We supply insurers and alarm fitters who place safes in private homes. They need a steel burglary safe for cash, papers and jewellery, which we would build in our own works.

1. Volume is 1,000 a year. Works cost, with first-year tooling, should stay below €700.
2. It must pass the attack test for Grade 3 of EN 1143-1, against drills, discs, punches and crowbars. An attack on the lock mustn't free the door.
3. Fitters fix it with one M16 anchor, either to a concrete floor or to the wall behind. The fixing must hold 50 kN.
4. Shut, it must stand in a space 550 mm wide, 550 mm high and 550 mm deep, with everything that sticks out.
5. Two fitters bring it up with a stair climber, so it may weigh 230 kg at most.
6. It holds at least 40 litres, with two removable shelves. A4 sheets lie flat on each. A shelf carries 20 kg and sags less than 2 mm.
7. The door opens by at least 180 degrees. Shut, the gap round its face is 3 mm at most.
8. It takes our stock electronic code lock:
   - case 85 x 61 x 28 mm, on four M6 screws at 66.7 x 41.3 mm;
   - lock bolt 25 x 8 mm, moving 9 mm and bearing 1 kN;
   - keypad 110 x 80 mm outside, whose lead has a plug that needs an 11 mm hole.
9. One hand works the handle with at most 50 N, measured 100 mm from its axis. Someone leaning on the locked handle with 250 N at the same point must do no damage.
10. It stands in a heated, dusty home and is opened ten times a day for ten years.

**Design reasoning**

**1. What the brief loads**

- **Crowbar.** I assume 600 N on a 1 m bar with a 25 mm heel: 600 x 1000 / 25 = 24 kN at the door's edge. The slab is stiff, so I let the two nearest bolts share it, 12 kN each.
- **Locked handle.** Leaning on it gives 250 N x 0.1 m = 25 N m.
- **Anchor.** 50 kN through one fixing.
- **Wear.** 10 x 365 x 10 = 36,500 openings.

**2. Walls that make the burglar change tools**

Solid plate is the obvious wall. A 40 litre box has about 0.84 m² of wall and door, taken at mid-thickness. With 30 kg kept for lock and boltwork, 230 kg allows 200 / (0.84 x 7.85) = 30 mm of steel. That is €200 of the €700 at an assumed €1 a kilo, and one cutting disc suits all of it.

I choose two steel skins with steel-fibre and corundum concrete between them. The wall is 50 mm: 3 mm shell, 45 mm fill, 2 mm liner. Outside it is 480 x 500 x 450 mm, inside 380 x 400 mm. The concrete weighs 107.2 + 8.1 = 115 kg.

At the door frame only 22 mm remains between the frame's bars and the shell. There I weld 6 mm wear steel behind each bar.

**3. A frame whose inside is the bolt pocket**

The frame is 40 x 50 x 3 mm hollow section, mitred. Bolts enter through 34 mm holes in one wall and end inside, so the concrete needs no cast pockets. Milling the frame from solid would give stronger holes, but costs far more machine time; the price aim decides for stock section.

**4. Opening past 180 degrees with a 2 mm gap**

A pin hidden in the rebate stops the door near 90 degrees. I put the pins 23 mm in front of the body. The door then swings 206 degrees, until the hinge leaves meet the front.

The slab's far edge must still pass the rebate, 417 mm across from the pin. Flush with the door's face, its rounded back edge would swing at hypot(412, 59) + 3 = 419 mm and jam. Set back 3 mm, it swings at 416 mm. The face keeps its 2 mm gap. Its corners are cut to 3 - 2 = 1 mm, on the same centres as the opening's 3 mm corners. Rounded to 6 mm like the rim behind, they would leave about 4 mm, 1 mm too much.

Outside hinges can be cut off, so four fixed bolts on that edge enter the frame as the door shuts. Their tapers clear the holes on the arc.

A bar near the door's corner loads mostly the last fixed bolt, so each must stand all 24 kN, up to 10 mm outside the case. On an M12 shank with a 9.4 mm neck, in the case's 5 mm wall alone, half of that would bend the wall beyond yield. So each bolt stands at its full 25 mm, 30 mm deep, in the wall and a seat block welded behind it. An M8 screw only keeps it in.

- Edge of the bolt's hole: 24,000 x (1/30 + 6 x 25/30²) / 25 = 192 MPa, under the 225 of the seat's steel at this thickness.
- Bolt: 307 N m / 1,534 mm³ = 200 MPa, which cold-drawn bar stands (yield 375).
- Foot of the wall: the seat's inner edge props it, so it pulls with 24 x 45 / 32.5 = 33 kN, or 148 MPa over the seat's 45 mm, under the wall's 235.

**5. Boltwork that a blow can't turn**

Four bolts move sideways, two up and two down, all 25 mm across. A pinion giving 28 mm in 60 degrees needs a radius of 28 / 1.047 = 27 mm. A 5 kN blow on a bolt would turn it with 134 N m, or 2.4 kN on a lock bolt that bears 1 kN.

I use a crank of 56 mm radius, which gives 56 x (1 - cos 60°) = 28 mm. Thrown, it stands on dead centre, and the blow goes into the spindle's tube. Two pins on the main carrier run in sloping slots and move the upper and lower carriers by 23 mm. The weights of these two balance.

Thrown, the side bolts stand 19 mm in the jamb and the others 16 mm in head and sill. The side bolts have tapered noses that draw the door up to 4 mm onto its dust strip. The strip is soft foam, pressed in by only 0.5 mm, to spare the hand.

**6. A lock that only blocks**

The lock bolt slides under a sector on the crank, about 55 mm from the axis. A 3 mm spring pin joins handle and spindle and shears at 6.32 kN x 6.45 mm = 40.8 N m at least. The lock bolt then sees 40.8 / 0.055 = 0.74 kN, but 1 kN if a pin holds 8.5 kN. Leaning on the handle gives 25 N m, so the pin survives.

**7. When the lock itself is attacked**

- A 270 x 200 x 6 mm plate of 16MnCr5, case-hardened to 60 HRC, is cast into the door in front of the lock.
- Behind it lies a pane of toughened glass. A sprung plunger stands on its top edge with 41 N (1.6 N/mm x 25.5 mm). If the glass shatters, the plunger drops 14 mm and stands 12 mm deep behind the thrown main carrier.
- The spindle is hardenable stainless 420. Its outer shoulder keeps it from being driven in.

**8. Fixing and shelves**

An anchor sleeve in the floor and one in the back give the fitter his choice. The sleeve's thinnest wall carries 50,000 / 578 mm² = 87 MPa. Each shelf, 372 x 265 mm, rests on four tabs lanced from upright rails. Slots on one side hook over the tabs, and notches on the other drop onto them.

**9. Making 1,000 a year without casting dies**

A casting die for the handle, at an assumed €15,000, would add €15 to each safe in the first year. I turn it from bar.

- Shell, liner, case, carriers, shelves, cover: laser-cut and folded. Each needs a single bend radius and an open shape that leaves the punch.
- Frame: sawn hollow section, holes milled before welding.
- Hinge blocks: milled and reamed for 12 mm dowels.
- Seats of the fixed bolts: sawn from 50 x 30 mm flat bar, bored, and bevelled to clear the case's weld.
- Bolts, posts, pins, sleeves: turned from bar.
- Hard plate and wear plates: no threads or bends. The hard plate is cast in, not welded.
- Shelf rails: turret press.
- Bought: lock, keypad, glass, ball plunger, dowels, bronze thrust washers, foam strip, caps, screws and rivets.

**10. Order of assembly**

1. Weld front plate, rebate rim, frame and wear plates.
2. Weld on the liner with its rails and anchor sleeves, then the shell.
3. Lay the body on its face, pour and cure the fill, and weld on the back plate. A 10 mm channel with two 4 mm holes keeps the fill off that seam and lets steam out.
4. Weld door face, tubes and rim; lay in the hard plate; pour.
5. Weld bolt case, fixed bolts' seats, guides and lock pad to the inner plate, with dummy bolts through the holes. Close the door with it.
6. Shim the door in its frame, weld the hinges, plug the seats' bores, paint.
7. Fit fixed bolts, glass and relocker; then posts, carriers and moving bolts, greased; then handle, crank and detent.
8. Fit keypad, lock and cover. Washers under the cover's screws take up the case's weld error.
9. Hang the door; fit strip, caps and shelves.

**11. Check against the brief**

1. Cost: not costed; parts, labour and tooling have to be added up against the €700 before release. Stock sections, turned handle parts and the absence of casting dies serve it.
2. Grade 3: to be tested, and with it whether every attack on the lock breaks the glass and drops the plunger. Known weak spots:
   - The bolts bear on the frame's 3 mm wall: 12,000 / (25 x 3) = 160 MPa on average. A 25 mm bolt touches its 34 mm hole on a line, so the edge dents first. If one bolt took all 24 kN, it would be 320 MPa and the hole would yield. The bars must get a 5 mm wall, which brings it to 192 MPa.
   - With the hinges cut off, a bar near the door's corner puts most of the 24 kN on the last fixed bolt. Bolt and seat carry it, at 200 and 192 MPa, but the frame's 3 mm wall yields at that bolt's hole. The thicker wall is needed here too, and its contact with the bolt's taper worked out.
   - The moving bolts have no seats. One that took all 24 kN would press on the case's 5 mm wall with 24 x 48 / 28 = 41 kN, or 329 MPa, and the wall would yield. Bored blocks must be added between wall and guides. Above and below, where wall, block and guide are only 23 mm deep in all, the hole's edge would still see about 280 MPa, so they need S355 there.
3. Anchor: met in the sleeve, 87 MPa against a yield of 215. The concrete round it is to be tested.
4. Space: met; 480 wide, 500 high, 494 deep over the handle, against 550 each way. The handle stands 43.7 mm in front of the body and 49.7 mm in front of the recessed door.
5. Mass: met, about 206 kg against 230.
6. Inside: met, 380 x 400 x 305 mm or 46 litres against 40, and A4 lies flat. Shelf sag is estimated at 1.3 mm under 20 kg, to be tested.
7. Door: met. It swings 206 degrees against 180, and the gap is 2 mm along the edges and round the corners, against 3.
8. Lock: met in screw pattern and 11 mm cable hole. The lock bolt's 1 kN isn't shown: 0.74 kN goes with the weakest pin allowed. Sample pins must be proved to shear below 8.5 kN.
9. Hand force: to be tested. I estimate 30 to 50 N while the door is drawn shut, but only with grease and soft foam. Dry, or with firm foam, it is missed, so a greasing interval and the foam's stiffness have to be laid down. Above 50 N, the side bolts need longer, flatter noses. Leaning: met, 25 against 41 N m.
10. Ten years' use: to be tested. The hardened crank pin, the grease and the thread lock serve it.

design.py (build123d, millimetres) builds the pieces and their assembly, and ends with product, the parts list, where each made piece names the folder of its shop programs. Its other words: bodies: what moves as one, the first standing still; joins: how the copies of a body hold; joints: a tree, each at 0 in the pose drawn; after: joints that move first; holds_by: the pair that keeps a setting, or hand, or load; lifts_off: kept on by its weight, or free to be pulled out; stops: copies that meet at the end of a range; loops: pins that close a linkage; followers: pushed along until they touch; springs: their two ends; cables: drawn only; order: each copy with the way it comes from, and how far; show: about six seconds of the product at work; set: formed after fitting; along: threaded on before the wire is fixed; bends: pressed aside as the other moves; in_place: wound, tied or threaded where it sits; carries: the load of its use; yearly: how many are made in a year; spec: the ratings, loads, sizes and flows of such a product; turn: leaves its place by turning. Part 1 of 2:

FILE: design.py
"""Grade 3 home safe: concrete-filled steel body, door with three-way boltwork, electronic lock and glass relocker."""
from math import asin, atan2, cos, degrees, hypot, radians, sin, sqrt, tan

from build123d import *

# Sizes run from the middle of the front: X toward the opening edge of the door, Y up, Z into the safe.
# Sheet is bent to an inside radius of one thickness.

CLEARANCE = {4: 4.5, 5: 5.5, 6: 6.6, 8: 9}  # holes for metric screws
WASHER_D, WASHER_T, WELD_PLAY = 18, 1.6, 0.4
DRILL_POINT, CARBIDE_POINT = 118, 140

# Body
WIDTH, HEIGHT, DEPTH, WALL = 480, 500, 450, 50
FRONT_T, SHELL_T, LINER_T = 8, 3, 2
FRONT_EDGE_R, BORDER, REBATE, STEP_W = 4, 38, 35, 27
SEAM = 40  # the shell's two seams lie this far round a corner
OPEN_W, OPEN_H = WIDTH - 2 * BORDER, HEIGHT - 2 * BORDER
CLEAR_W, CLEAR_H = OPEN_W - 2 * STEP_W, OPEN_H - 2 * STEP_W
ROOM_W, ROOM_H = WIDTH - 2 * WALL, HEIGHT - 2 * WALL
FRAME_W, FRAME_D, FRAME_T, FRAME_R = 40, 50, 3, 5  # hollow section: its inside is the pocket of the bolts
STEP_Z = FRONT_T + REBATE
FRAME_Z, LINER_Z = STEP_Z + FRAME_D / 2, STEP_Z + FRAME_D
LINER_D = DEPTH - WALL + LINER_T - LINER_Z
SOCKET_D, VENT_D, VENT_DROP = 34, 5, 12
SEAL_W, SEAL_MARGIN = 10, 1
SEAL_T = 4.5  # a dust strip: the locked door presses it in by 0.5
GUARD_L, GUARD_W, GUARD_T = 340, 40, 6  # armour behind the bolt pockets
SHELL_L, FILL_CLEAR, STEAM_D = DEPTH - FRONT_T - SHELL_T, 10, 4  # a vented channel keeps the fill off the back plate's seam
FLOOR_ANCHOR_Z, BACK_ANCHOR_Y, CAP_D, CAP_T = DEPTH / 2, -60, 45, 1.5
CAP_L, CAP_RIB = 8, 0.6
CAP_TIGHT = 0.2
SLEEVE_D, SLEEVE_L, PLUG_D = 50, WALL - LINER_T - SHELL_T, 32  # the shell is welded to the sleeve's end face inside its hole
COLLAR_D, COLLAR_L = 65, 8  # leads the anchor's 50 kN into the concrete
ANCHOR_D, RECESS_D, RECESS_L = 18, 42, 30  # for an M16 anchor and its washer

# Shelves
RAIL_W, RAIL_L, RAIL_T, RAIL_Y, RAIL_ZS = 50, 322, 2, -184, (178, 361)
TAB_W, TAB_L, TAB_PITCH, TABS = 16, 9, 70, 4
TAB_YS = [TAB_PITCH * (i + 1) - RAIL_T / 2 for i in range(TABS)]
SHELF_W, SHELF_D, SHELF_H, SHELF_T, SHELF_Z = 372, 265, 13, 1.5, 262
SHELF_HOLE_D, SHELF_HOLE_IN, SHELF_HOLE_DROP = 3, 14, 8
SHELF_SEAT, SHELF_SLOT_W, SHELF_SLOT_H = 7.5, TAB_W + 3, 3.5  # the tabs pass through the side flanges
SHELF_YS = [RAIL_Y + TAB_PITCH * level + SHELF_SEAT for level in (1, 3)]

# Door slab and hinges
DOOR_OPEN, DOOR_GAP, DOOR_Z = 176, 2, 6
DOOR_W, DOOR_H = OPEN_W - 2 * DOOR_GAP, OPEN_H - 2 * DOOR_GAP
FACE_T, RIM_H, RIM_T, INNER_T, INNER_EDGE_R = 5, 20, 3, 8, 3
SWING_ROOM = 3  # the slab is set back behind its face on the opening edge
SLAB_W, SLAB_X = DOOR_W - SWING_ROOM, -SWING_ROOM / 2
RIM_Z = DOOR_Z + FACE_T
INNER_Z = RIM_Z + RIM_H + INNER_T
RING_GAP = 0.6  # butt weld that closes a bent rim
HINGE_X, HINGE_OUT, HINGE_R, HINGE_H, HINGE_PITCH, HINGE_GAP = 215, 23, 11, 52, 294, 1
LEAF_L, LEAF_FILLET = 60, 6.5
HINGE_PIN_D, HINGE_PIN_L, HINGE_PIN_IN, HINGE_PIN_LEAD, THRUST_D = 12, 60, 28, 2.5, 20
HINGE_DRILL, KNUCKLE_BORE, LEAF_BORE, LEAF_HOLE, REAM_SHORT = 11.8, 11.97, 12.2, 36, 1
HINGE_CONE = HINGE_DRILL / 2 / tan(radians(CARBIDE_POINT / 2))
HINGE_PIN_TIP = HINGE_PIN_D / 2 - HINGE_PIN_LEAD * tan(radians(15))
KNUCKLE_HOLE = HINGE_PIN_IN + HINGE_PIN_TIP / tan(radians(CARBIDE_POINT / 2))  # to the drill's point: the pin stands on its cone

# Bolt case; heights are measured from the inner plate
CASE_W, CASE_H, CASE_X = 326, 352, -4
CASE_D, CASE_T = 53, 5  # welded to the plate from inside, its butt seams ground flush
COVER_T, COVER_PLAY, COVER_TOP, COVER_D, NOTCH_W = 1.5, 1.2, 56, 54, 29
COVER_W, COVER_H = CASE_W + 2 * (COVER_T + COVER_PLAY), CASE_H + 2 * (COVER_T + COVER_PLAY)
COVER_SCREW_Z, COVER_HOLE, SPARE_D, SPARE_Y = 29, 7, 5.5, 110
SHIM_D, SHIM_T = 10, 1  # under each cover screw: none, one or two, to suit the case as welded
LABEL_W, LABEL_H, LABEL_T, LABEL_R, LABEL_Y, RIVET_IN, RIVET_HOLE = 110, 54, 1, 3, 99, 6.5, 3.1
RIVETS = GridLocations(LABEL_W - 2 * RIVET_IN, LABEL_H - 2 * RIVET_IN, 2, 2).local_locations
BOLT_D, BOLT_Z, DOG_PITCH, UPRIGHT_X, UPRIGHT_PITCH = 25, 25, 95, 28, 125
BOLT_PITCH = 66  # on the opening edge
DOG_YS, BOLT_YS = ([pitch * (i - 1.5) for i in range(4)] for pitch in (DOG_PITCH, BOLT_PITCH))
BOLT_XS = [UPRIGHT_X + side * UPRIGHT_PITCH / 2 for side in (-1, 1)]
SOCKET_Z = INNER_Z + BOLT_Z + (SOCKET_D - BOLT_D) / 2  # a thrown side bolt bears on the front of its hole
END_SOCKET_Z = SOCKET_Z - 1  # top and bottom bolts run in free, and bear only when the door is pried
DOG_L, DOG_TAPER, DOG_TIP = 20, 15, 11
DOG_SEAT_W, DOG_SEAT_L, DOG_FLOOR, DOG_PLAY = 45, 30, 5, 0.2
DOG_SHANK = CASE_T + DOG_SEAT_L - DOG_FLOOR  # in wall and seat: one fixed bolt carries a crowbar's whole 24 kN

# Boltwork, drawn back. Pins, slots, posts, guides and spindle run in lithium grease, NLGI 2.
BOLT_L, END_BOLT_L, BOLT_PLAY, BOLT_TAP, BOLT_TAP_L, BOLT_CORE, BOLT_DRILL_L = 70, 50, 0.5, 8, 12, 6.8, 17
LEAD, LEAD_L = 4, 9  # the noses of the side bolts draw the door shut
GUIDE_H, GUIDE_END, GUIDE_GAP = 45, 22, 2
CRANK_R, TURN, CRANK_T, CRANK_END_R = 56, 60, 8, 15  # locked, the crank stands on dead centre: a blow on a bolt can't turn it
CRANK_PIN_L, CRANK_PIN_BORE = 24, 11.97
STROKE, RISE = CRANK_R * (1 - cos(radians(TURN))), 23  # of the side bolts; of the top and bottom bolts
CARRIER_T, UPRIGHT_Z, MAIN_Z, FLANGE_TOP, FLANGE_END, SLOT_PLAY, OVERRUN = 4, 3.5, 8, 38, 12.5, 0.4, 1
MAIN_X, UPRIGHT_Y = 96, CASE_H / 2 + 2 - END_BOLT_L  # the faces that carry the bolts
WEB_X, BAR_X, EAR_X, EAR_W, EAR_R = -10, 72, -52, 28, 20
POST_D, POST_STEP, POST_FOOT, PIN_D, PIN_L, CAM_Y = 10, 16, 24, 12, 7, 72
CAM_X, STEM_W, STEM_Y, TEE_Y = UPRIGHT_X - STROKE / 2, 60, CAM_Y - RISE - 15, 100
POSTS = [(UPRIGHT_X + side * (STEM_W + POST_STEP + SLOT_PLAY) / 2, y) for y in (CAM_Y, -CAM_Y) for side in (-1, 1)]  # they guide each stem level with its drive pin
SPINDLE_X, SPINDLE_D, SQUARE, TUBE_D, TUBE_BORE, TUBE_L, TUBE_Z, END_PLAY = 40, 15.8, 11, 24, 16, 52, DOOR_Z - 1.5, 0.2
SPINDLE_L, SQUARE_L, SPINDLE_TAP_L, SPINDLE_DRILL_L = TUBE_L + 2 * END_PLAY, CRANK_T - 0.5, 12, 16
SHOULDER_D, SHOULDER_L, STUB_D, STUB_END = 22, 5, 12.9, 21  # the shoulder bears on the tube: the spindle can't be driven in
CRANK_Z = TUBE_Z + TUBE_L + END_PLAY - INNER_Z
HUB_D, HUB_L, HUB_EDGE, HUB_BORE, HUB_BORE_L, HUB_RECESS = 32, 48, 2, 13, STUB_END + 1, TUBE_D + 1
SHEAR_D, SHEAR_L, SHEAR_WALL, SHEAR_Z = 3, 30, 0.6, 13  # shears at 41 N m, which is 0.74 kN on a lock bolt that bears 1 kN
LEVER_D, LEVER_L, LEVER_Z, SEAT_D, SEAT_L, SEAT_TIGHT = 16, 100, 34, 14, 22, 0.05
DETENT_R, DETENT_ANGLE, DETENT_D, DETENT_L, DETENT_BALL, DETENT_OUT, DETENT_HOLE = 40, 75, 10, 19, 6, 2, 4.5  # in the crank; its ball rides on the main carrier
DETENT_Z, DETENT_BALL_Z = MAIN_Z + CARRIER_T + 0.7, MAIN_Z + CARRIER_T + sqrt(DETENT_BALL**2 - DETENT_HOLE**2) / 2
DETENT_SET = DETENT_BALL_Z - DETENT_BALL / 2 + DETENT_OUT - DETENT_Z

# Lock, keypad and relocker
LOCK_W, LOCK_H, LOCK_D = 61, 85, 28
LOCK_SCREWS = GridLocations(41.3, 66.7, 2, 2).local_locations  # standard footprint of EN 1300 safe locks, M6
LATCH_W, LATCH_T, LATCH_L, LATCH_Z, LATCH_THROW = 25, 8, 24, 6, 9
PLUG_W, PLUG_T, PLUG_L = 9, 5, 6  # socket for the keypad's lead
SECTOR_R, SECTOR_FLANK = 60, LATCH_W / 2 + 1.5  # the lock bolt goes in under the flank of the crank's sector
LOCK_X = SPINDLE_X - SECTOR_R - 2 - LOCK_H / 2
PAD_W, PAD_H, PAD_T, PAD_Z = 66, 100, 6, 10  # the pad bridges the glass on two square rails
HARD_W, HARD_H, HARD_T, TUBE_PLAY = 270, 200, 6, 2  # covers lock, crank, crank pin and the relocker's nose
CABLE_X, CABLE_Y, CABLE_D, CABLE_TUBE_D, CABLE_TUBE_L = -118, 58, 11, 16, 38  # passes the lead's plug, and points past lock and boltwork
KEYPAD_W, KEYPAD_H, KEYPAD_D, KEYPAD_FLOOR, KEYPAD_SCREW_Y = 80, 110, 26, 5.5, 45
GLASS_W, GLASS_T, GLASS_LOW, GLASS_TOP, GLASS_HOLE = 74, 4, -32, CAM_Y + EAR_W / 2 + 2, 7
GLASS_SCREWS = [(LOCK_X + side * 22, 46) for side in (-1, 1)]
RELOCK_X, HOUSING_Y, HOUSING_W, HOUSING_T, HOUSING_L, HOUSING_BORE, HOUSING_BORE_L, TAIL_HOLE = -75, GLASS_TOP + 2, 45, 18, 54, 14.5, 47, 8.5
HOUSING_SCREWS = [(-14.5, 10), (14.5, HOUSING_L - 10)]
NOSE_D, NOSE_L, TAIL_D, DROP, KNOB_L = 14, 30, 8, 14, 3
GROOVE_D, GROOVE_W, CLIP_D, CLIP_T, CLIP_GAP = 6, 0.75, 12, 0.7, 5.3  # DIN 6799: the clip ends the plunger's drop
SPRING_D, SPRING_WIRE, SPRING_COILS, SPRING_FREE = 13, 1.2, 8, 45
GROOVE_Z = HOUSING_Y + HOUSING_L + DROP - GLASS_TOP
PLUNGER_L = GROOVE_Z + GROOVE_W + KNOB_L
SPRING_L = HOUSING_Y + HOUSING_BORE_L + (HOUSING_BORE - SPRING_D) / 2 / tan(radians(DRILL_POINT / 2)) - GLASS_TOP - NOSE_L
TAIL_X = RELOCK_X + NOSE_D / 2 + 1.5 - STROKE  # the plunger drops behind this end of the thrown main carrier

UP = (Align.CENTER, Align.CENTER, Align.MIN)
DOWN = (Align.CENTER, Align.CENTER, Align.MAX)


# Shapes that several pieces share
def folded(t, *corners):
    """Section of folded sheet, from its outside corners taken anticlockwise."""
    with BuildSketch() as section:
        with BuildLine():
            FilletPolyline(*corners, radius=2 * t)
            offset(amount=t, side=Side.LEFT)
        make_face()
    return section.sketch


def channel(width, depth, t):
    return folded(t, (-width / 2, depth), (-width / 2, 0), (width / 2, 0), (width / 2, depth))


def pan(width, length, depth, t):
    """A sheet with four edges folded up; two of them lap the ends of the others."""
    with BuildPart() as part:
        extrude(Plane.XZ * channel(width, depth, t), length / 2 - 2 * t, both=True)
        extrude(Plane.YZ * channel(length, depth, t), width / 2 - 2 * t, both=True)
        with BuildSketch(Plane.XY.offset(2 * t)):  # a relief stays open at each corner
            with GridLocations(width - t, 0, 2, 1):
                Rectangle(t, length - 2 * t - WELD_PLAY)
            with GridLocations(0, length - t, 1, 2):
                Rectangle(width, t)
        extrude(amount=depth - 2 * t)
    return part.part


def rim(width, length, depth, t):
    """Flat bar bent to a frame, closed in the middle of its lower side."""
    with BuildPart() as part:
        with BuildSketch():
            RectangleRounded(width, length, 2 * t)
            RectangleRounded(width - 2 * t, length - 2 * t, t, mode=Mode.SUBTRACT)
            with Locations((0, -length / 2)):
                Rectangle(RING_GAP, 4 * t, mode=Mode.SUBTRACT)
        extrude(amount=depth)
    return part.part


def turned(*points):
    """A round piece from the corners (radius, z) of its half section."""
    with BuildPart() as part:
        with BuildSketch(Plane.XZ):
            with BuildLine():
                Polyline(*points, close=True)
            make_face()
        revolve(axis=Axis.Z)
    return part.part


def drilled(d, depth, point=DRILL_POINT):
    """The room of a blind hole that goes down from z = 0 and ends in the drill's point."""
    return turned((0, 0), (0, -depth - d / 2 / tan(radians(point / 2))), (d / 2, -depth), (d / 2, 0))


def bush(outside, bore, length):
    with BuildPart() as part:
        Cylinder(outside / 2, length, align=UP)
        Hole(bore / 2)
    return part.part


# Body
def make_front_plate():
    with BuildPart() as part:
        with BuildSketch():
            RectangleRounded(WIDTH, HEIGHT, 2 * SHELL_T)
            RectangleRounded(OPEN_W, OPEN_H, SHELL_T, mode=Mode.SUBTRACT)
        extrude(amount=FRONT_T)
        fillet(part.edges().group_by(Axis.Z)[0], FRONT_EDGE_R)
    return part.part


def make_rebate_rim():
    return rim(OPEN_W + 2 * SHELL_T, OPEN_H + 2 * SHELL_T, REBATE, SHELL_T)


def frame_bar(clear, sockets, z):
    """Mitred hollow section along X, with the bolt holes in its +Y wall."""
    with BuildPart() as part:
        with BuildSketch(Plane.YZ):
            RectangleRounded(FRAME_W, FRAME_D, FRAME_R)
            offset(amount=-FRAME_T, mode=Mode.SUBTRACT)
        extrude(amount=clear, both=True)
        with BuildSketch():
            Trapezoid(clear + 2 * FRAME_W + 2, FRAME_W + 2, 45)
        extrude(amount=FRAME_D, both=True, mode=Mode.INTERSECT)
        with BuildSketch(Plane.XZ):
            with Locations([(x, z - FRAME_Z) for x in sockets]):
                Circle(SOCKET_D / 2)
        extrude(amount=-FRAME_W, mode=Mode.SUBTRACT)
    return part.part


def make_hinge_jamb():
    return frame_bar(CLEAR_H, DOG_YS, SOCKET_Z)


def make_lock_jamb():
    return frame_bar(CLEAR_H, BOLT_YS, SOCKET_Z)


def make_head():
    return frame_bar(CLEAR_W, [-x for x in BOLT_XS], END_SOCKET_Z)


def make_sill():
    with BuildPart() as part:
        add(frame_bar(CLEAR_W, BOLT_XS, END_SOCKET_Z))
        with Locations(VENT):
            Cylinder(VENT_D / 2, FRAME_T, align=UP, mode=Mode.SUBTRACT)
    return part.part


def make_frame_guard():
    with BuildPart() as part:
        Box(GUARD_L, GUARD_W, GUARD_T, align=UP)
    return part.part


def make_shell_top():
    x, y = WIDTH / 2, HEIGHT / 2
    with BuildPart() as part:
        extrude(folded(SHELL_T, (x - SEAM, -y), (x, -y), (x, y), (-x, y), (-x, y - SEAM)), SHELL_L, dir=(0, 0, 1))
    return part.part


def make_shell_base():
    x, y = WIDTH / 2, HEIGHT / 2
    with BuildPart() as part:
        extrude(folded(SHELL_T, (-x, y - SEAM), (-x, -y), (x - SEAM, -y)), SHELL_L, dir=(0, 0, 1))
        with Locations(Pos(0, -y, FLOOR_ANCHOR_Z - FRONT_T) * Rot(X=90)):
            Hole(PLUG_D / 2, SHELL_T)
    return part.part


def make_back_plate():  # lies on the shell's edge, leaving half of it for the weld
    with BuildPart() as part:
        with BuildSketch():
            RectangleRounded(WIDTH - SHELL_T, HEIGHT - SHELL_T, 1.5 * SHELL_T)
            with Locations((0, BACK_ANCHOR_Y)):
                Circle(PLUG_D / 2, mode=Mode.SUBTRACT)
            with GridLocations(0, HEIGHT - 2 * SHELL_T - FILL_CLEAR, 1, 2):
                Circle(STEAM_D / 2, mode=Mode.SUBTRACT)
        extrude(amount=SHELL_T)
    return part.part


def make_liner():
    """Floor, back and roof; the outside of the back lies on z = 0."""
    with BuildPart() as part:
        extrude(Plane.YZ * Rot(Z=180) * channel(ROOM_H + 2 * LINER_T, LINER_D, LINER_T), ROOM_W / 2, both=True)
        with Locations((0, BACK_ANCHOR_Y), Pos(0, -ROOM_H / 2, FLOOR_ANCHOR_Z - LINER_Z - LINER_D) * Rot(X=90)):
            Hole(CAP_D / 2 + 1, LINER_T)
    return part.part


def make_liner_side():
    with BuildPart() as part:
        with BuildSketch() as plate:
            Rectangle(LINER_D, ROOM_H + 2 * LINER_T, align=(Align.MIN, Align.CENTER))
            fillet(plate.vertices().group_by(Axis.X)[-1], 2 * LINER_T)
        extrude(amount=LINER_T)
    return part.part


def make_shelf_rail():
    with BuildPart() as part:
        Box(RAIL_W, RAIL_L, RAIL_T, align=(Align.CENTER, Align.MIN, Align.MIN))
        with Locations([(0, y, 0) for y in TAB_YS]):
            Box(TAB_W, TAB_L, RAIL_T, align=(Align.CENTER, Align.MIN, Align.MIN), mode=Mode.SUBTRACT)
            Box(TAB_W, RAIL_T, TAB_L + RAIL_T / 2, align=UP)  # the tab lanced from that window; square
    return part.part


def make_shelf():
    """Slots in one side hook over the tabs and hold the back down; notches in the other drop over them."""
    with BuildPart() as part:
        add(pan(SHELF_W, SHELF_D, SHELF_H, SHELF_T))
        with BuildSketch(Plane.XZ):
            with Locations((0, SHELF_HOLE_DROP)), GridLocations(SHELF_W - 2 * SHELF_HOLE_IN, 0, 2, 1):
                Circle(SHELF_HOLE_D / 2)
        extrude(amount=SHELF_D, mode=Mode.SUBTRACT)
        for side, height in (-1, SHELF_SLOT_H), (1, SHELF_H):
            with Locations([(side * SHELF_W / 2, z - SHELF_Z, SHELF_SEAT) for z in RAIL_ZS]):
                Box(4 * SHELF_T, SHELF_SLOT_W, height, align=UP, mode=Mode.SUBTRACT)
    return part.part


def make_anchor_sleeve():
    return turned((RECESS_D / 2, 0), (COLLAR_D / 2, 0), (COLLAR_D / 2, COLLAR_L), (SLEEVE_D / 2, COLLAR_L), (SLEEVE_D / 2, SLEEVE_L),
                  (ANCHOR_D / 2, SLEEVE_L), (ANCHOR_D / 2, RECESS_L), (RECESS_D / 2, RECESS_L))


def make_body_barrier():
    with BuildPart() as part:
        with BuildSketch(Plane.XY.offset(FRONT_T)):
            RectangleRounded(WIDTH - 2 * SHELL_T, HEIGHT - 2 * SHELL_T, SHELL_T)
        extrude(amount=SHELL_L - FILL_CLEAR)
        with Locations((0, 0, FRONT_T)):
            Box(WIDTH - 2 * (SHELL_T + FILL_CLEAR), HEIGHT - 2 * (SHELL_T + FILL_CLEAR), SHELL_L, align=UP)
        Box(OPEN_W + 2 * SHELL_T, OPEN_H + 2 * SHELL_T, STEP_Z, align=UP, mode=Mode.SUBTRACT)
        with Locations((0, 0, FRAME_Z)):
            Box(CLEAR_W + 2 * FRAME_W, CLEAR_H + 2 * FRAME_W, FRAME_D, mode=Mode.SUBTRACT)
        Box(ROOM_W + 2 * LINER_T, ROOM_H + 2 * LINER_T, LINER_Z + LINER_D, align=UP, mode=Mode.SUBTRACT)
        with Locations(GUARDS):
            Box(GUARD_L, GUARD_W, GUARD_T, align=UP, mode=Mode.SUBTRACT)
        with Locations(ANCHORS):
            Cylinder(SLEEVE_D / 2, SLEEVE_L, align=UP, mode=Mode.SUBTRACT)
            Cylinder(COLLAR_D / 2, COLLAR_L, align=UP, mode=Mode.SUBTRACT)
    return part.part


# Hinges: the pin's axis is z, and y points at the safe
def hinge_bore(d, depth):
    """Drilled to depth at the point, and reamed nearly as far."""
    full = depth - HINGE_CONE
    return turned((0, 0), (0, -depth), (HINGE_DRILL / 2, -full), (HINGE_DRILL / 2, REAM_SHORT - full), (d / 2, REAM_SHORT - full), (d / 2, 0))


def knuckle_outline():
    with BuildSketch() as outline:
        Circle(HINGE_R)
        Rectangle(2 * HINGE_R, HINGE_OUT, align=(Align.CENTER, Align.MIN))
    return outline.sketch

def leaf_outline():
    foot_x = DOOR_W / 2 - HINGE_X
    with BuildSketch() as outline:
        Circle(HINGE_R)
        Rectangle(LEAF_L, 2 * HINGE_R, align=(Align.MAX, Align.CENTER))
        with Locations((-LEAF_L, 0)):
            Rectangle(LEAF_L + foot_x, HINGE_OUT + DOOR_Z, align=(Align.MIN, Align.MIN))
        fillet(outline.vertices().sort_by_distance((foot_x, HINGE_R))[0], LEAF_FILLET)
        fillet(outline.vertices().sort_by_distance((-LEAF_L, -HINGE_R))[0], HINGE_R)
    return outline.sketch


def make_hinge_knuckle():
    with BuildPart() as part:
        extrude(knuckle_outline(), -HINGE_H)
        add(hinge_bore(KNUCKLE_BORE, KNUCKLE_HOLE), mode=Mode.SUBTRACT)
    return part.part


def make_hinge_leaf():
    with BuildPart() as part:
        extrude(leaf_outline(), HINGE_H)
        add(hinge_bore(LEAF_BORE, LEAF_HOLE), rotation=(180, 0, 0), mode=Mode.SUBTRACT)
    return part.part

# Door slab
def slab_plate(width, x, corner_r, cable_play):
    """Outline of a door plate, with the holes for the two tubes."""
    with BuildSketch() as plate:
        with Locations((x, 0)):
            RectangleRounded(width, DOOR_H, corner_r)
        with Locations((SPINDLE_X, 0)):
            Circle((TUBE_D + WELD_PLAY) / 2, mode=Mode.SUBTRACT)
        with Locations((CABLE_X, CABLE_Y)):
            Circle((CABLE_TUBE_D + cable_play) / 2, mode=Mode.SUBTRACT)
    return plate.sketch


def make_door_face():
    with BuildPart() as part:
        extrude(slab_plate(DOOR_W, 0, SHELL_T - DOOR_GAP, WELD_PLAY), FACE_T)  # corners share the opening's centres
        with Locations(KEYPAD_SCREWS):
            Hole(4 / 2)  # M4
    return part.part


def make_door_rim():
    return rim(SLAB_W, DOOR_H, RIM_H, RIM_T)


def make_inner_plate():
    with BuildPart() as part:
        extrude(slab_plate(SLAB_W, SLAB_X, 2 * RIM_T, TUBE_PLAY), -INNER_T)  # corners follow the bent rim
        fillet(part.faces().sort_by(Axis.Z)[-1].outer_wire().edges(), INNER_EDGE_R)
        with Locations(PLATE_TAPS):
            Hole(6 / 2)  # M6
    return part.part


def make_hard_plate():  # a case of 60 HRC against drills on a tough core against punches; dropped over the tubes and cast in
    with BuildPart() as part:
        with BuildSketch():
            RectangleRounded(HARD_W, HARD_H, HARD_T)
            for place, d in TUBES:
                with Locations(place):
                    Circle((d + TUBE_PLAY) / 2, mode=Mode.SUBTRACT)
        extrude(amount=HARD_T)
    return part.part


def make_spindle_tube():
    return bush(TUBE_D, TUBE_BORE, TUBE_L)


def make_cable_tube():
    return bush(CABLE_TUBE_D, CABLE_D, CABLE_TUBE_L)


def make_door_barrier():
    with BuildPart() as part:
        with BuildSketch():
            with Locations((SLAB_X, 0)):
                RectangleRounded(SLAB_W - 2 * RIM_T, DOOR_H - 2 * RIM_T, RIM_T)
            for place, d in TUBES:
                with Locations(place):
                    Circle(d / 2, mode=Mode.SUBTRACT)
        extrude(amount=RIM_H)
        with BuildSketch():
            RectangleRounded(HARD_W, HARD_H, HARD_T)
        extrude(amount=HARD_T, mode=Mode.SUBTRACT)
    return part.part


# Bolt case
def make_case_hinge_side():
    with BuildPart() as part:
        extrude(Pos(CASE_X - CASE_W / 2, 0) * Rot(Z=-90) * channel(CASE_H, CASE_W / 2, CASE_T), CASE_D, dir=(0, 0, 1))
        for places, d in (DOGS, BOLT_D + DOG_PLAY), (BOLT_HOLES, BOLT_D + BOLT_PLAY), (SPARES, SPARE_D), (COVER_SCREWS, 5):
            with Locations(places):
                Hole(d / 2, 2 * CASE_T)
    return part.part


def make_case_bolt_side():
    with BuildPart() as part:
        extrude(Pos(CASE_X + CASE_W / 2, 0) * Rot(Z=90) * channel(CASE_H, CASE_W / 2, CASE_T), CASE_D, dir=(0, 0, 1))
        for places, d in (BOLT_HOLES, BOLT_D + BOLT_PLAY), (COVER_SCREWS, 5):
            with Locations(places):
                Hole(d / 2, 2 * CASE_T)
    return part.part


def guide(bolts):
    with BuildPart() as part:
        with BuildSketch():
            with Locations((bolts[0] - GUIDE_END, 0)):
                Rectangle(bolts[-1] - bolts[0] + 2 * GUIDE_END, GUIDE_H, align=Align.MIN)
            with Locations([(x, BOLT_Z) for x in bolts]):
                Circle((BOLT_D + BOLT_PLAY) / 2, mode=Mode.SUBTRACT)
        extrude(amount=CASE_T)
    return part.part


def make_side_guide():
    return guide(BOLT_YS)


def make_end_guide():
    return guide(BOLT_XS)


def make_cover():
    with BuildPart() as part:
        add(Pos(CASE_X, 0, COVER_TOP) * Rot(X=180) * pan(COVER_W, COVER_H, COVER_D, COVER_T))
        with Locations([(*tuple(bolt.position)[:2], 0) for bolt in DOGS + BOLT_HOLES]):  # notches that slip over the bolts
            Box(NOTCH_W, NOTCH_W, BOLT_Z, align=UP, mode=Mode.SUBTRACT)
        for places, d in (DOGS + BOLT_HOLES, NOTCH_W), (COVER_SCREWS, COVER_HOLE), (SPARES, SPARE_D), ([LABEL * rivet for rivet in RIVETS], RIVET_HOLE):
            with Locations(places):
                Cylinder(d / 2, 4 * COVER_T, mode=Mode.SUBTRACT)
    return part.part


def make_rating_plate():
    with BuildPart() as part:
        with BuildSketch():
            RectangleRounded(LABEL_W, LABEL_H, LABEL_R)
            with Locations(RIVETS):
                Circle(RIVET_HOLE / 2, mode=Mode.SUBTRACT)
        extrude(amount=LABEL_T)
    return part.part


def make_bolt_seat():
    """Stands on the inner plate; its bored face lies on the case wall."""
    with BuildPart() as part:
        Box(2 * BOLT_Z, DOG_SEAT_W, DOG_SEAT_L, align=DOWN)
        chamfer(part.edges().group_by(Axis.Z)[-1].sort_by(Axis.X)[0], CASE_T)  # clears the weld at the wall's foot
        Hole((BOLT_D + DOG_PLAY) / 2, DOG_SEAT_L - DOG_FLOOR)
        Hole(CLEARANCE[BOLT_TAP] / 2)
    return part.part


def make_fixed_bolt():
    r = BOLT_D / 2
    with BuildPart() as part:
        add(turned((0, -DOG_SHANK), (r - 0.5, -DOG_SHANK), (r, 0.5 - DOG_SHANK), (r, DOG_L - DOG_TAPER), (DOG_TIP / 2, DOG_L), (0, DOG_L)))
        with Locations(Pos(0, 0, -DOG_SHANK) * FLIP):
            add(drilled(BOLT_CORE, BOLT_DRILL_L, CARBIDE_POINT), mode=Mode.SUBTRACT)
            Hole(BOLT_TAP / 2, BOLT_TAP_L)
    return part.part


# Boltwork
def sliding_bolt(length):
    with BuildPart() as part:
        add(turned((0, 0), (BOLT_D / 2, 0), (BOLT_D / 2, length - LEAD_L), (BOLT_D / 2 - LEAD, length), (0, length)))
        chamfer(part.edges().sort_by(Axis.Z)[0], 0.5)
        add(drilled(BOLT_CORE, BOLT_DRILL_L, CARBIDE_POINT), rotation=(180, 0, 0), mode=Mode.SUBTRACT)
        Hole(BOLT_TAP / 2, BOLT_TAP_L)
    return part.part


def make_moving_bolt():
    return sliding_bolt(BOLT_L)


def make_end_bolt():
    return sliding_bolt(END_BOLT_L)


def make_main_carrier():
    bend_x, end_y, ear_in, ear_out = MAIN_X - 2 * CARRIER_T, BOLT_YS[-1] + FLANGE_END, CAM_Y - EAR_W / 2, CAM_Y + EAR_W / 2
    upper, lower = ([(bend_x, end_y), (BAR_X, end_y), (BAR_X, ear_out), (end, ear_out), (end, ear_in), (WEB_X, ear_in)] for end in (TAIL_X, EAR_X))
    along, across = STROKE + OVERRUN, CRANK_R * sin(radians(TURN)) + OVERRUN
    with BuildPart() as part:
        with BuildSketch() as plate:
            Polygon(*upper, *[(x, -y) for x, y in reversed(lower)], align=None)
            fillet([v for v in plate.vertices() if TAIL_X + 1 < v.X < bend_x and abs(v.X - WEB_X) > 1], CARRIER_T)
            fillet(plate.vertices().filter_by_position(Axis.X, WEB_X - 1, WEB_X + 1), EAR_R)
            for places, d in (POSTS, POST_D), ([(SPINDLE_X, 0)], TUBE_D + 1):  # the posts stop the carrier when it is drawn back
                with Locations([(x - along / 2, y) for x, y in places]):
                    SlotOverall(along + d, d + SLOT_PLAY, mode=Mode.SUBTRACT)
            with Locations((SPINDLE_X + CRANK_R - STROKE, across / 2)):  # its lower end stops the crank pin on dead centre
                SlotOverall(across + PIN_D, PIN_D + SLOT_PLAY, rotation=90, mode=Mode.SUBTRACT)
            with Locations(Pos(SPINDLE_X, 0) * Rot(Z=TURN) * DETENT, Pos(SPINDLE_X - STROKE, 0) * DETENT):
                Circle(DETENT_HOLE / 2, mode=Mode.SUBTRACT)
            with Locations(CAM_PINS):
                Circle(CLEARANCE[6] / 2, mode=Mode.SUBTRACT)
        extrude(amount=CARRIER_T)
        extrude(Plane.XZ * folded(CARRIER_T, (bend_x - 1, 0), (MAIN_X, 0), (MAIN_X, FLANGE_TOP - MAIN_Z)), end_y, both=True)
        with Locations([Pos(MAIN_X, y, BOLT_Z - MAIN_Z) * Rot(Y=90) for y in BOLT_YS]):
            Hole(CLEARANCE[BOLT_TAP] / 2, CARRIER_T)
    return part.part


def make_upper_carrier():
    bend_y, end_x = UPRIGHT_Y - 2 * CARRIER_T, UPRIGHT_PITCH / 2 + BOLT_D / 2
    half = [(STEM_W / 2, STEM_Y), (STEM_W / 2, TEE_Y), (end_x, TEE_Y), (end_x, bend_y)]
    with BuildPart() as part:
        with BuildSketch() as plate:
            Polygon(*half, *[(-x, y) for x, y in reversed(half)], align=None)
            fillet([v for v in plate.vertices() if v.Y < bend_y], CARRIER_T)
            with Locations((0, CAM_Y - RISE / 2)):  # cam slot
                SlotCenterToCenter(hypot(STROKE, RISE) + 2 * OVERRUN, PIN_D + SLOT_PLAY, rotation=-degrees(atan2(RISE, STROKE)), mode=Mode.SUBTRACT)
        extrude(amount=CARRIER_T)
        extrude(Plane.YZ * folded(CARRIER_T, (bend_y - 1, 0), (UPRIGHT_Y, 0), (UPRIGHT_Y, FLANGE_TOP - UPRIGHT_Z)), end_x, both=True)
        with Locations([Pos(x - UPRIGHT_X, UPRIGHT_Y, BOLT_Z - UPRIGHT_Z) * Rot(X=90) for x in BOLT_XS]):
            Hole(CLEARANCE[BOLT_TAP] / 2, CARRIER_T)
    return part.part


def make_lower_carrier():
    return mirror(make_upper_carrier(), Plane.XZ)


def make_high_post():
    """A stem lies on the foot and runs along the step; the main carrier lies on the step."""
    top, bore, foot, step, neck = MAIN_Z + CARRIER_T + SLOT_PLAY, CLEARANCE[6] / 2, POST_FOOT / 2, POST_STEP / 2, POST_D / 2
    return turned((bore, 0), (foot, 0), (foot, UPRIGHT_Z), (step, UPRIGHT_Z), (step, MAIN_Z), (neck, MAIN_Z), (neck, top), (bore, top))


def make_drive_pin():
    with BuildPart() as part:
        Cylinder(PIN_D / 2, PIN_L, align=DOWN)
        chamfer(part.edges().filter_by(GeomType.CIRCLE), 0.5)
        Hole(6 / 2)  # M6
    return part.part


def make_crank():
    """Locked, the arm points along X and the sector's flank stands over the lock bolt."""
    with BuildPart() as part:
        with BuildSketch() as plate:
            Circle(SECTOR_R)
            split(bisect_by=Plane.ZX.offset(SECTOR_FLANK))
            with Locations((CRANK_R / 2, 0)):
                SlotCenterToCenter(CRANK_R, 2 * CRANK_END_R)
            fillet(plate.vertices().sort_by_distance((0, SECTOR_FLANK))[0], CRANK_T / 2)
            Rectangle(SQUARE + 0.2, SQUARE + 0.2, mode=Mode.SUBTRACT)
        extrude(amount=CRANK_T)
        with Locations((CRANK_R, 0)):
            Hole(CRANK_PIN_BORE / 2)
        with Locations(DETENT):
            Hole(DETENT_D / 2)  # M10
    return part.part


def make_spindle():
    """The shoulder's inner face lies on z = 0."""
    stub, shoulder, shank = STUB_D / 2, SHOULDER_D / 2, SPINDLE_D / 2
    with BuildPart() as part:
        add(turned((0, -STUB_END), (stub - 1, -STUB_END), (stub, 1 - STUB_END), (stub, -SHOULDER_L), (shoulder, -SHOULDER_L), (shoulder, 0),
                   (shank, 0), (shank, SPINDLE_L), (0, SPINDLE_L)))
        with Locations((0, 0, SPINDLE_L)):
            Box(SQUARE, SQUARE, SQUARE_L, align=UP)
        with Locations((0, 0, SPINDLE_L + SQUARE_L)):
            add(drilled(5, SPINDLE_DRILL_L, CARBIDE_POINT), mode=Mode.SUBTRACT)
            Hole(6 / 2, SPINDLE_TAP_L)  # M6
        with Locations(SHEAR_PIN):
            Hole(SHEAR_D / 2)
    return part.part


def make_handle_hub():
    with BuildPart() as part:
        Cylinder(HUB_D / 2, HUB_L, align=DOWN)
        chamfer(part.edges().sort_by(Axis.Z)[0], HUB_EDGE)
        chamfer(part.edges().sort_by(Axis.Z)[-1], 0.5)
        add(drilled(HUB_BORE, HUB_BORE_L, CARBIDE_POINT), mode=Mode.SUBTRACT)
        Hole(HUB_RECESS / 2, SHOULDER_L)
        with Locations(SHEAR_PIN):
            Hole(SHEAR_D / 2)
        with Locations(LEVER):
            add(drilled(SEAT_D, SEAT_L + 2), mode=Mode.SUBTRACT)
    return part.part


def make_handle_lever():
    seat, r = (SEAT_D + SEAT_TIGHT) / 2, LEVER_D / 2
    return turned((0, -SEAT_L), (seat - 0.5, -SEAT_L), (seat, 1.5 - SEAT_L), (seat, 0), (r, r - seat), (r, LEVER_L - HUB_EDGE), (r - HUB_EDGE, LEVER_L), (0, LEVER_L))


# Lock mounting and relocker
def make_pad_rail():
    with BuildPart() as part:
        Box(PAD_Z, PAD_Z, PAD_W, align=UP)
    return part.part


def make_lock_pad():
    with BuildPart() as part:
        with BuildSketch():
            RectangleRounded(PAD_W, PAD_H, 3)
            with Locations(LOCK_SCREWS):
                Circle(6 / 2, mode=Mode.SUBTRACT)  # M6
        extrude(amount=PAD_T)
    return part.part


def make_relocker_housing():
    with BuildPart() as part:
        Box(HOUSING_W, HOUSING_T, HOUSING_L, align=UP)
        add(drilled(HOUSING_BORE, HOUSING_BORE_L), rotation=(180, 0, 0), mode=Mode.SUBTRACT)
        Hole(TAIL_HOLE / 2)
        with Locations(HOUSING_HOLES):
            Hole(CLEARANCE[6] / 2)
    return part.part


def make_relocker_plunger():
    nose, tail, groove = NOSE_D / 2, TAIL_D / 2, GROOVE_D / 2
    return turned((0, 0), (nose - 0.5, 0), (nose, 0.5), (nose, NOSE_L), (tail, NOSE_L), (tail, GROOVE_Z), (groove, GROOVE_Z),
                  (groove, GROOVE_Z + GROOVE_W), (tail, GROOVE_Z + GROOVE_W), (tail, PLUNGER_L - 0.5), (tail - 0.5, PLUNGER_L), (0, PLUNGER_L))


def make_relocker_spring():
    return bush(SPRING_D, SPRING_D - 2 * SPRING_WIRE, SPRING_L)


# Bought parts
def make_relocker_glass():
    """It lies in front of the lock, and the sprung plunger stands on its top edge: a drill or a punch shatters it."""
    with BuildPart() as part:
        with BuildSketch() as pane:
            with Locations((LOCK_X, GLASS_LOW)):
                Rectangle(GLASS_W, GLASS_TOP - GLASS_LOW, align=(Align.CENTER, Align.MIN))
            chamfer(pane.vertices().sort_by_distance((0, GLASS_TOP))[0], GLASS_W / 2)  # passes the end guide on its way under the pad
            with Locations(GLASS_SCREWS):
                Circle(GLASS_HOLE / 2, mode=Mode.SUBTRACT)
        extrude(amount=GLASS_T)
    return part.part


def make_relocker_clip():
    with BuildPart() as part:
        add(bush(CLIP_D, GROOVE_D, CLIP_T))
        Box(CLIP_GAP, CLIP_D, CLIP_T, align=(Align.CENTER, Align.MIN, Align.MIN), mode=Mode.SUBTRACT)
    return part.part


def make_lock():
    with BuildPart() as part:
        with BuildSketch():
            RectangleRounded(LOCK_W, LOCK_H, 3)
            with Locations(LOCK_SCREWS):
                Circle(CLEARANCE[6] / 2, mode=Mode.SUBTRACT)
        extrude(amount=LOCK_D)
        with Locations(LATCH):
            Box(LATCH_W + 0.2, LATCH_L, LATCH_T + 0.2, align=(Align.CENTER, Align.MIN, Align.CENTER), mode=Mode.SUBTRACT)
        with Locations(PLUG):
            Box(PLUG_W, PLUG_L, PLUG_T, align=(Align.CENTER, Align.MIN, Align.CENTER), mode=Mode.SUBTRACT)
    return part.part


def make_lock_bolt():
    return Box(LATCH_W, LATCH_L, LATCH_T, align=(Align.CENTER, Align.MIN, Align.CENTER))


def make_keypad():
    with BuildPart() as part:
        with BuildSketch():
            RectangleRounded(KEYPAD_W, KEYPAD_H, 14)
        extrude(amount=KEYPAD_D)
        fillet(part.edges().group_by(Axis.Z)[-1], 3)
        with BuildSketch(Plane.XY.offset(KEYPAD_D)):
            with GridLocations(20, 18, 3, 4):
                RectangleRounded(16, 14, 3)
        extrude(amount=1.5)
        with Locations((0, 0, KEYPAD_D)), GridLocations(0, 2 * KEYPAD_SCREW_Y, 1, 2):
            CounterBoreHole(CLEARANCE[4] / 2, 4, KEYPAD_D - KEYPAD_FLOOR)
    return part.part


def make_detent():
    with BuildPart() as part:
        Cylinder(DETENT_D / 2, DETENT_L, align=DOWN)
        chamfer(part.edges().filter_by(GeomType.CIRCLE), 0.8)
        Hole(DETENT_BALL / 2 + 0.05, 0.6 * DETENT_L)
        with Locations((0, 0, -DETENT_L)):
            Box(DETENT_D, 1.6, 4, mode=Mode.SUBTRACT)
    return part.part


def make_detent_ball():
    with BuildPart() as part:
        with Locations((0, 0, DETENT_OUT - DETENT_BALL / 2)):
            Sphere(DETENT_BALL / 2)
    return part.part


def make_seal():
    with BuildPart() as part:
        with BuildSketch():
            Rectangle(OPEN_W - 2 * SEAL_MARGIN, OPEN_H - 2 * SEAL_MARGIN)
            offset(amount=-SEAL_W, mode=Mode.SUBTRACT)
        extrude(amount=-SEAL_T)
    return part.part


def make_anchor_cap():
    crest = (RECESS_D + CAP_TIGHT) / 2
    r = crest - CAP_RIB
    ribs = [point for z in (CAP_L - 6, CAP_L - 3) for point in ((r, z), (crest, z), (crest, z + 1), (r, z + 2.5))]
    return turned((0, -CAP_T), (CAP_D / 2, -CAP_T), (CAP_D / 2, 0), (r, 0), *ribs, (r, CAP_L), (r - 1.2, CAP_L), (r - 1.2, 0), (0, 0))


def make_shear_pin():
    with BuildPart() as part:
        add(bush(SHEAR_D, SHEAR_D - 2 * SHEAR_WALL, SHEAR_L))
        Box(0.36, SHEAR_D, SHEAR_L, align=(Align.CENTER, Align.MIN, Align.MIN), mode=Mode.SUBTRACT)
    return part.part

def make_dowel(length):
    return turned((0, 0), (HINGE_PIN_TIP, 0), (HINGE_PIN_D / 2, HINGE_PIN_LEAD), (HINGE_PIN_D / 2, length - 1), (HINGE_PIN_D / 2 - 1, length), (0, length))


def make_rivet():
    r, bore, back = 1.5, 1, -LABEL_T - COVER_T
    with BuildPart() as part:
        with BuildSketch(Plane.XZ):
            with BuildLine():
                Polyline((3.15, 0.45), (3.15, 0), (r, 0), (r, back))
                Spline((r, back), (2.15, back - 1.2), (1.62, back - 3), tangents=((1, 0), (-0.2, -1)))  # swollen by the mandrel
                Polyline((1.62, back - 3), (bore, back - 3), (bore, 1.3))
                ThreePointArc((bore, 1.3), (2, 1.06), (3.15, 0.45))
            make_face()
        revolve(axis=Axis.Z)
    return part.part


def make_rivet_mandrel():
    tail = -LABEL_T - COVER_T - 3
    return turned((0, 0.4), (0, tail - 1.2), (0.9, tail - 1.2), (1.4, tail - 0.6), (1.4, tail), (1, tail), (1, 0.4))


def make_hex_screw(d, length, flats, head):
    with BuildPart() as part:
        with BuildSketch():
            RegularPolygon(flats / 2, 6, major_radius=False)
        extrude(amount=head)
        Cylinder(d / 2, length, align=DOWN)
    return part.part


def make_cap_screw(d, length):
    with BuildPart() as part:
        Cylinder(d / 2, length, align=DOWN)
        Cylinder(0.75 * d + 0.5, d, align=UP)
        with BuildSketch(Plane.XY.offset(d)):
            RegularPolygon({4: 3, 6: 5}[d] / 2, 6, major_radius=False)
        extrude(amount=-0.55 * d, mode=Mode.SUBTRACT)
    return part.part


def make_cover_screw():
    with BuildPart() as part:
        with BuildSketch(Plane.XZ):
            with BuildLine():
                Polyline((1.9, 2.75), (0, 2.75), (0, -8), (2.5, -8), (2.5, 0), (4.75, 0), (4.75, 0.4))
                RadiusArc((4.75, 0.4), (1.9, 2.75), -5)
            make_face()
        revolve(axis=Axis.Z)
        with BuildSketch(Plane.XY.offset(2.75)):
            RegularPolygon(1.5, 6, major_radius=False)
        extrude(amount=-1.6, mode=Mode.SUBTRACT)
    return part.part

# Places. The z of each looks out of the face that it lies on.
TO_BOLTS, TO_HINGE, TO_TOP, TO_FLOOR, FLIP = Rot(Y=90), Rot(Y=-90), Rot(X=-90), Rot(X=90), Rot(X=180)
ANCHORS = [Pos(0, -ROOM_H / 2 - LINER_T, FLOOR_ANCHOR_Z) * TO_FLOOR, Pos(0, BACK_ANCHOR_Y, LINER_Z + LINER_D)]
GUARDS = [Rot(Z=90 * i) * Pos(0, clear / 2 + FRAME_W, FRAME_Z) * TO_TOP for i, clear in enumerate((CLEAR_H, CLEAR_W) * 2)]
VENT = Pos(BOLT_XS[1], FRAME_W / 2 - VENT_DROP, -FRAME_D / 2)
DOGS = [Pos(CASE_X - CASE_W / 2, y, BOLT_Z) * TO_HINGE for y in DOG_YS]
SPARES = [Pos(CASE_X - CASE_W / 2, y, COVER_SCREW_Z) * TO_HINGE for y in (-SPARE_Y, SPARE_Y)]


def bolt_places(x, y):
    """Four on the opening edge, two above, two below."""
    return [Pos(x, at, BOLT_Z) * TO_BOLTS for at in BOLT_YS] + [Pos(at, side * y, BOLT_Z) * out for side, out in ((1, TO_TOP), (-1, TO_FLOOR)) for at in BOLT_XS]


BOLT_HOLES, BOLTS = bolt_places(CASE_X + CASE_W / 2, CASE_H / 2), bolt_places(MAIN_X, UPRIGHT_Y)
COVER_SCREWS = [Pos(x, y, COVER_SCREW_Z) * out for x, y, out in (
    (CASE_X - COVER_W / 2, 0, TO_HINGE), (CASE_X + COVER_W / 2, 0, TO_BOLTS), (UPRIGHT_X, COVER_H / 2, TO_TOP), (UPRIGHT_X, -COVER_H / 2, TO_FLOOR))]
LABEL = Pos(CASE_X, LABEL_Y, COVER_TOP)
CAM_PINS = [(CAM_X, CAM_Y), (CAM_X, -CAM_Y)]
TUBES = ((SPINDLE_X, 0), TUBE_D), ((CABLE_X, CABLE_Y), CABLE_TUBE_D)
KEYPAD_SCREWS = [(CABLE_X, CABLE_Y + side * KEYPAD_SCREW_Y) for side in (-1, 1)]
HOUSING_HOLES = [Pos(x, -HOUSING_T / 2, z) * TO_FLOOR for x, z in HOUSING_SCREWS]
PLATE_TAPS = POSTS + GLASS_SCREWS + [(RELOCK_X + x, HOUSING_Y + y) for x, y in HOUSING_SCREWS]
LATCH, PLUG = Pos(0, -LOCK_H / 2, LATCH_Z), Pos(0, LOCK_H / 2 - PLUG_L, LOCK_D / 2)
DETENT = Rot(Z=DETENT_ANGLE) * Pos(DETENT_R, 0)
SHEAR_PIN = Pos(0, 0, -SHEAR_Z) * TO_BOLTS
LEVER = Pos(0, -HUB_D / 2, -LEVER_Z) * TO_FLOOR  # hangs straight down when the bolts are out

BODY = Plane((0, 0, HEIGHT / 2), x_dir=(-1, 0, 0), z_dir=(0, 1, 0)).location
HINGES = [Pos(HINGE_X, -HINGE_OUT, (HEIGHT + side * HINGE_PITCH - HINGE_H) / 2) for side in (-1, 1)]
DOOR = HINGES[0] * Rot(Z=DOOR_OPEN) * HINGES[0].inverse() * BODY
INNER = DOOR * Pos(0, 0, INNER_Z)
HANDLE = DOOR * Pos(SPINDLE_X, 0, TUBE_Z - END_PLAY) * Rot(Z=TURN)
CRANK = INNER * Pos(SPINDLE_X, 0, CRANK_Z) * Rot(Z=TURN)
DETENT_FACE = CRANK * DETENT * Pos(0, 0, DETENT_Z - CRANK_Z) * FLIP
LOCK = INNER * Pos(LOCK_X, 0, PAD_Z + PAD_T) * Rot(Z=90)
RELOCKER = INNER * Pos(RELOCK_X, 0, HOUSING_T / 2) * TO_TOP

if __name__ == "__main__":
    side, rail, shelf, sleeve, cap, end_guide = make_liner_side(), make_shelf_rail(), make_shelf(), make_anchor_sleeve(), make_anchor_cap(), make_end_guide()
    knuckle, leaf, hinge_pin, dog, seat, bolt = make_hinge_knuckle(), make_hinge_leaf(), make_dowel(HINGE_PIN_L), make_fixed_bolt(), make_bolt_seat(), make_moving_bolt()
    guard, end_bolt, post, pin, pad_rail, rivet = make_frame_guard(), make_end_bolt(), make_high_post(), make_drive_pin(), make_pad_rail(), make_rivet()
    washer, glass_washer, thrust = bush(WASHER_D, 6.4, WASHER_T), bush(WASHER_D, 6.4, WASHER_T), bush(THRUST_D, LEAF_BORE, HINGE_GAP)
    m4x10, m6x10, m6x12, m6x20, m6x25, m6x35 = (make_cap_screw(*size) for size in ((4, 10), (6, 10), (6, 12), (6, 20), (6, 25), (6, 35)))
    m8x12, cover_screw, shim, mandrel = make_hex_screw(8, 12, 13, 5.3), make_cover_screw(), bush(SHIM_D, 5.3, SHIM_T), make_rivet_mandrel()
    pins = [INNER * Pos(x, y, MAIN_Z) for x, y in CAM_PINS]
    post_tops = [INNER * Pos(x, y, MAIN_Z + CARRIER_T + SLOT_PLAY) for x, y in POSTS]
    assembly = Compound(children=[
        BODY * make_front_plate(),  # Front plate-1
        BODY * Pos(0, 0, FRONT_T) * Rot(Z=180) * make_rebate_rim(),  # Rebate rim-1
        BODY * Pos(0, -(CLEAR_H + FRAME_W) / 2, FRAME_Z) * make_sill(),  # Sill-1
        BODY * Pos(0, (CLEAR_H + FRAME_W) / 2, FRAME_Z) * Rot(Z=180) * make_head(),  # Head-1
        BODY * Pos((CLEAR_W + FRAME_W) / 2, 0, FRAME_Z) * Rot(Z=90) * make_lock_jamb(),  # Lock jamb-1
        BODY * Pos(-(CLEAR_W + FRAME_W) / 2, 0, FRAME_Z) * Rot(Z=-90) * make_hinge_jamb(),  # Hinge jamb-1
        *[BODY * place * guard for place in GUARDS],  # Frame guard
        BODY * Pos(0, 0, LINER_Z + LINER_D) * make_liner(),  # Liner-1
        *[BODY * Pos(x, 0, LINER_Z) * TO_HINGE * side for x in (ROOM_W / 2 + LINER_T, -ROOM_W / 2)],  # Liner side
        *[BODY * Pos(s * ROOM_W / 2, RAIL_Y, z) * Rot(Y=-90 * s) * rail for s in (1, -1) for z in RAIL_ZS],  # Shelf rail
        *[BODY * place * sleeve for place in ANCHORS],  # Anchor sleeve
        BODY * Pos(0, 0, FRONT_T) * make_shell_top(),  # Shell top-1
        BODY * Pos(0, 0, FRONT_T) * make_shell_base(),  # Shell base-1
        BODY * make_body_barrier(),  # Body barrier-1
        BODY * Pos(0, 0, DEPTH - SHELL_T) * make_back_plate(),  # Back plate-1
        *[place * Pos(0, 0, -HINGE_GAP) * knuckle for place in HINGES],  # Hinge knuckle
        *[place * Pos(0, 0, -HINGE_GAP - HINGE_PIN_IN) * hinge_pin for place in HINGES],  # Hinge pin
        *[place * Pos(0, 0, -HINGE_GAP) * thrust for place in HINGES],  # Thrust washer
        BODY * Pos(0, 0, STEP_Z) * make_seal(),  # Seal-1
        *[BODY * place * cap for place in ANCHORS],  # Anchor cap
        *[BODY * Pos(0, y, SHELF_Z) * TO_FLOOR * shelf for y in SHELF_YS],  # Shelf
        DOOR * Pos(0, 0, DOOR_Z) * make_door_face(),  # Door face-1
        DOOR * Pos(SLAB_X, 0, RIM_Z) * make_door_rim(),  # Door rim-1
        DOOR * Pos(SPINDLE_X, 0, TUBE_Z) * make_spindle_tube(),  # Spindle tube-1
        DOOR * Pos(CABLE_X, CABLE_Y, DOOR_Z) * make_cable_tube(),  # Cable tube-1
        DOOR * Pos(0, 0, RIM_Z) * make_hard_plate(),  # Hard plate-1
        DOOR * Pos(0, 0, RIM_Z) * make_door_barrier(),  # Door barrier-1
        INNER * make_inner_plate(),  # Inner plate-1
        *[place * Rot(Z=DOOR_OPEN) * leaf for place in HINGES],  # Hinge leaf
        INNER * make_case_hinge_side(),  # Case hinge side-1
        INNER * make_case_bolt_side(),  # Case bolt side-1
        INNER * Plane.YZ.offset(MAIN_X + STROKE + GUIDE_GAP).location * make_side_guide(),  # Side guide-1
        *[INNER * Pos(0, s * (UPRIGHT_Y + RISE + GUIDE_GAP + CASE_T / 2) + CASE_T / 2) * TO_FLOOR * end_guide for s in (1, -1)],  # End guide
        *[INNER * place * dog for place in DOGS],  # Fixed bolt
        *[INNER * place * Pos(0, 0, -CASE_T) * seat for place in DOGS],  # Bolt seat
        *[INNER * place * Pos(0, 0, -CASE_T - DOG_SEAT_L) * FLIP * m8x12 for place in DOGS],  # Seat screw
        INNER * Pos(0, 0, MAIN_Z) * make_main_carrier(),  # Main carrier-1
        INNER * Pos(UPRIGHT_X, 0, UPRIGHT_Z) * make_upper_carrier(),  # Upper carrier-1
        INNER * Pos(UPRIGHT_X, 0, UPRIGHT_Z) * make_lower_carrier(),  # Lower carrier-1
        *[INNER * place * bolt for place in BOLTS[:4]],  # Moving bolt
        *[INNER * place * end_bolt for place in BOLTS[4:]],  # End bolt
        *[INNER * place * Pos(0, 0, -CARRIER_T) * FLIP * m8x12 for place in BOLTS],  # Bolt screw
        *[INNER * Pos(x, y) * post for x, y in POSTS],  # High post
        *[place * washer for place in post_tops + [CRANK * Pos(0, 0, CRANK_T)]],  # Washer
        *[place * Pos(0, 0, WASHER_T) * m6x20 for place in post_tops],  # High post screw
        *[place * pin for place in pins],  # Drive pin
        *[place * Pos(0, 0, CARRIER_T) * m6x10 for place in pins],  # Pin screw
        CRANK * make_crank(),  # Crank-1
        CRANK * Pos(CRANK_R, 0, CRANK_T + HINGE_PIN_LEAD) * FLIP * make_dowel(CRANK_PIN_L),  # Crank pin-1
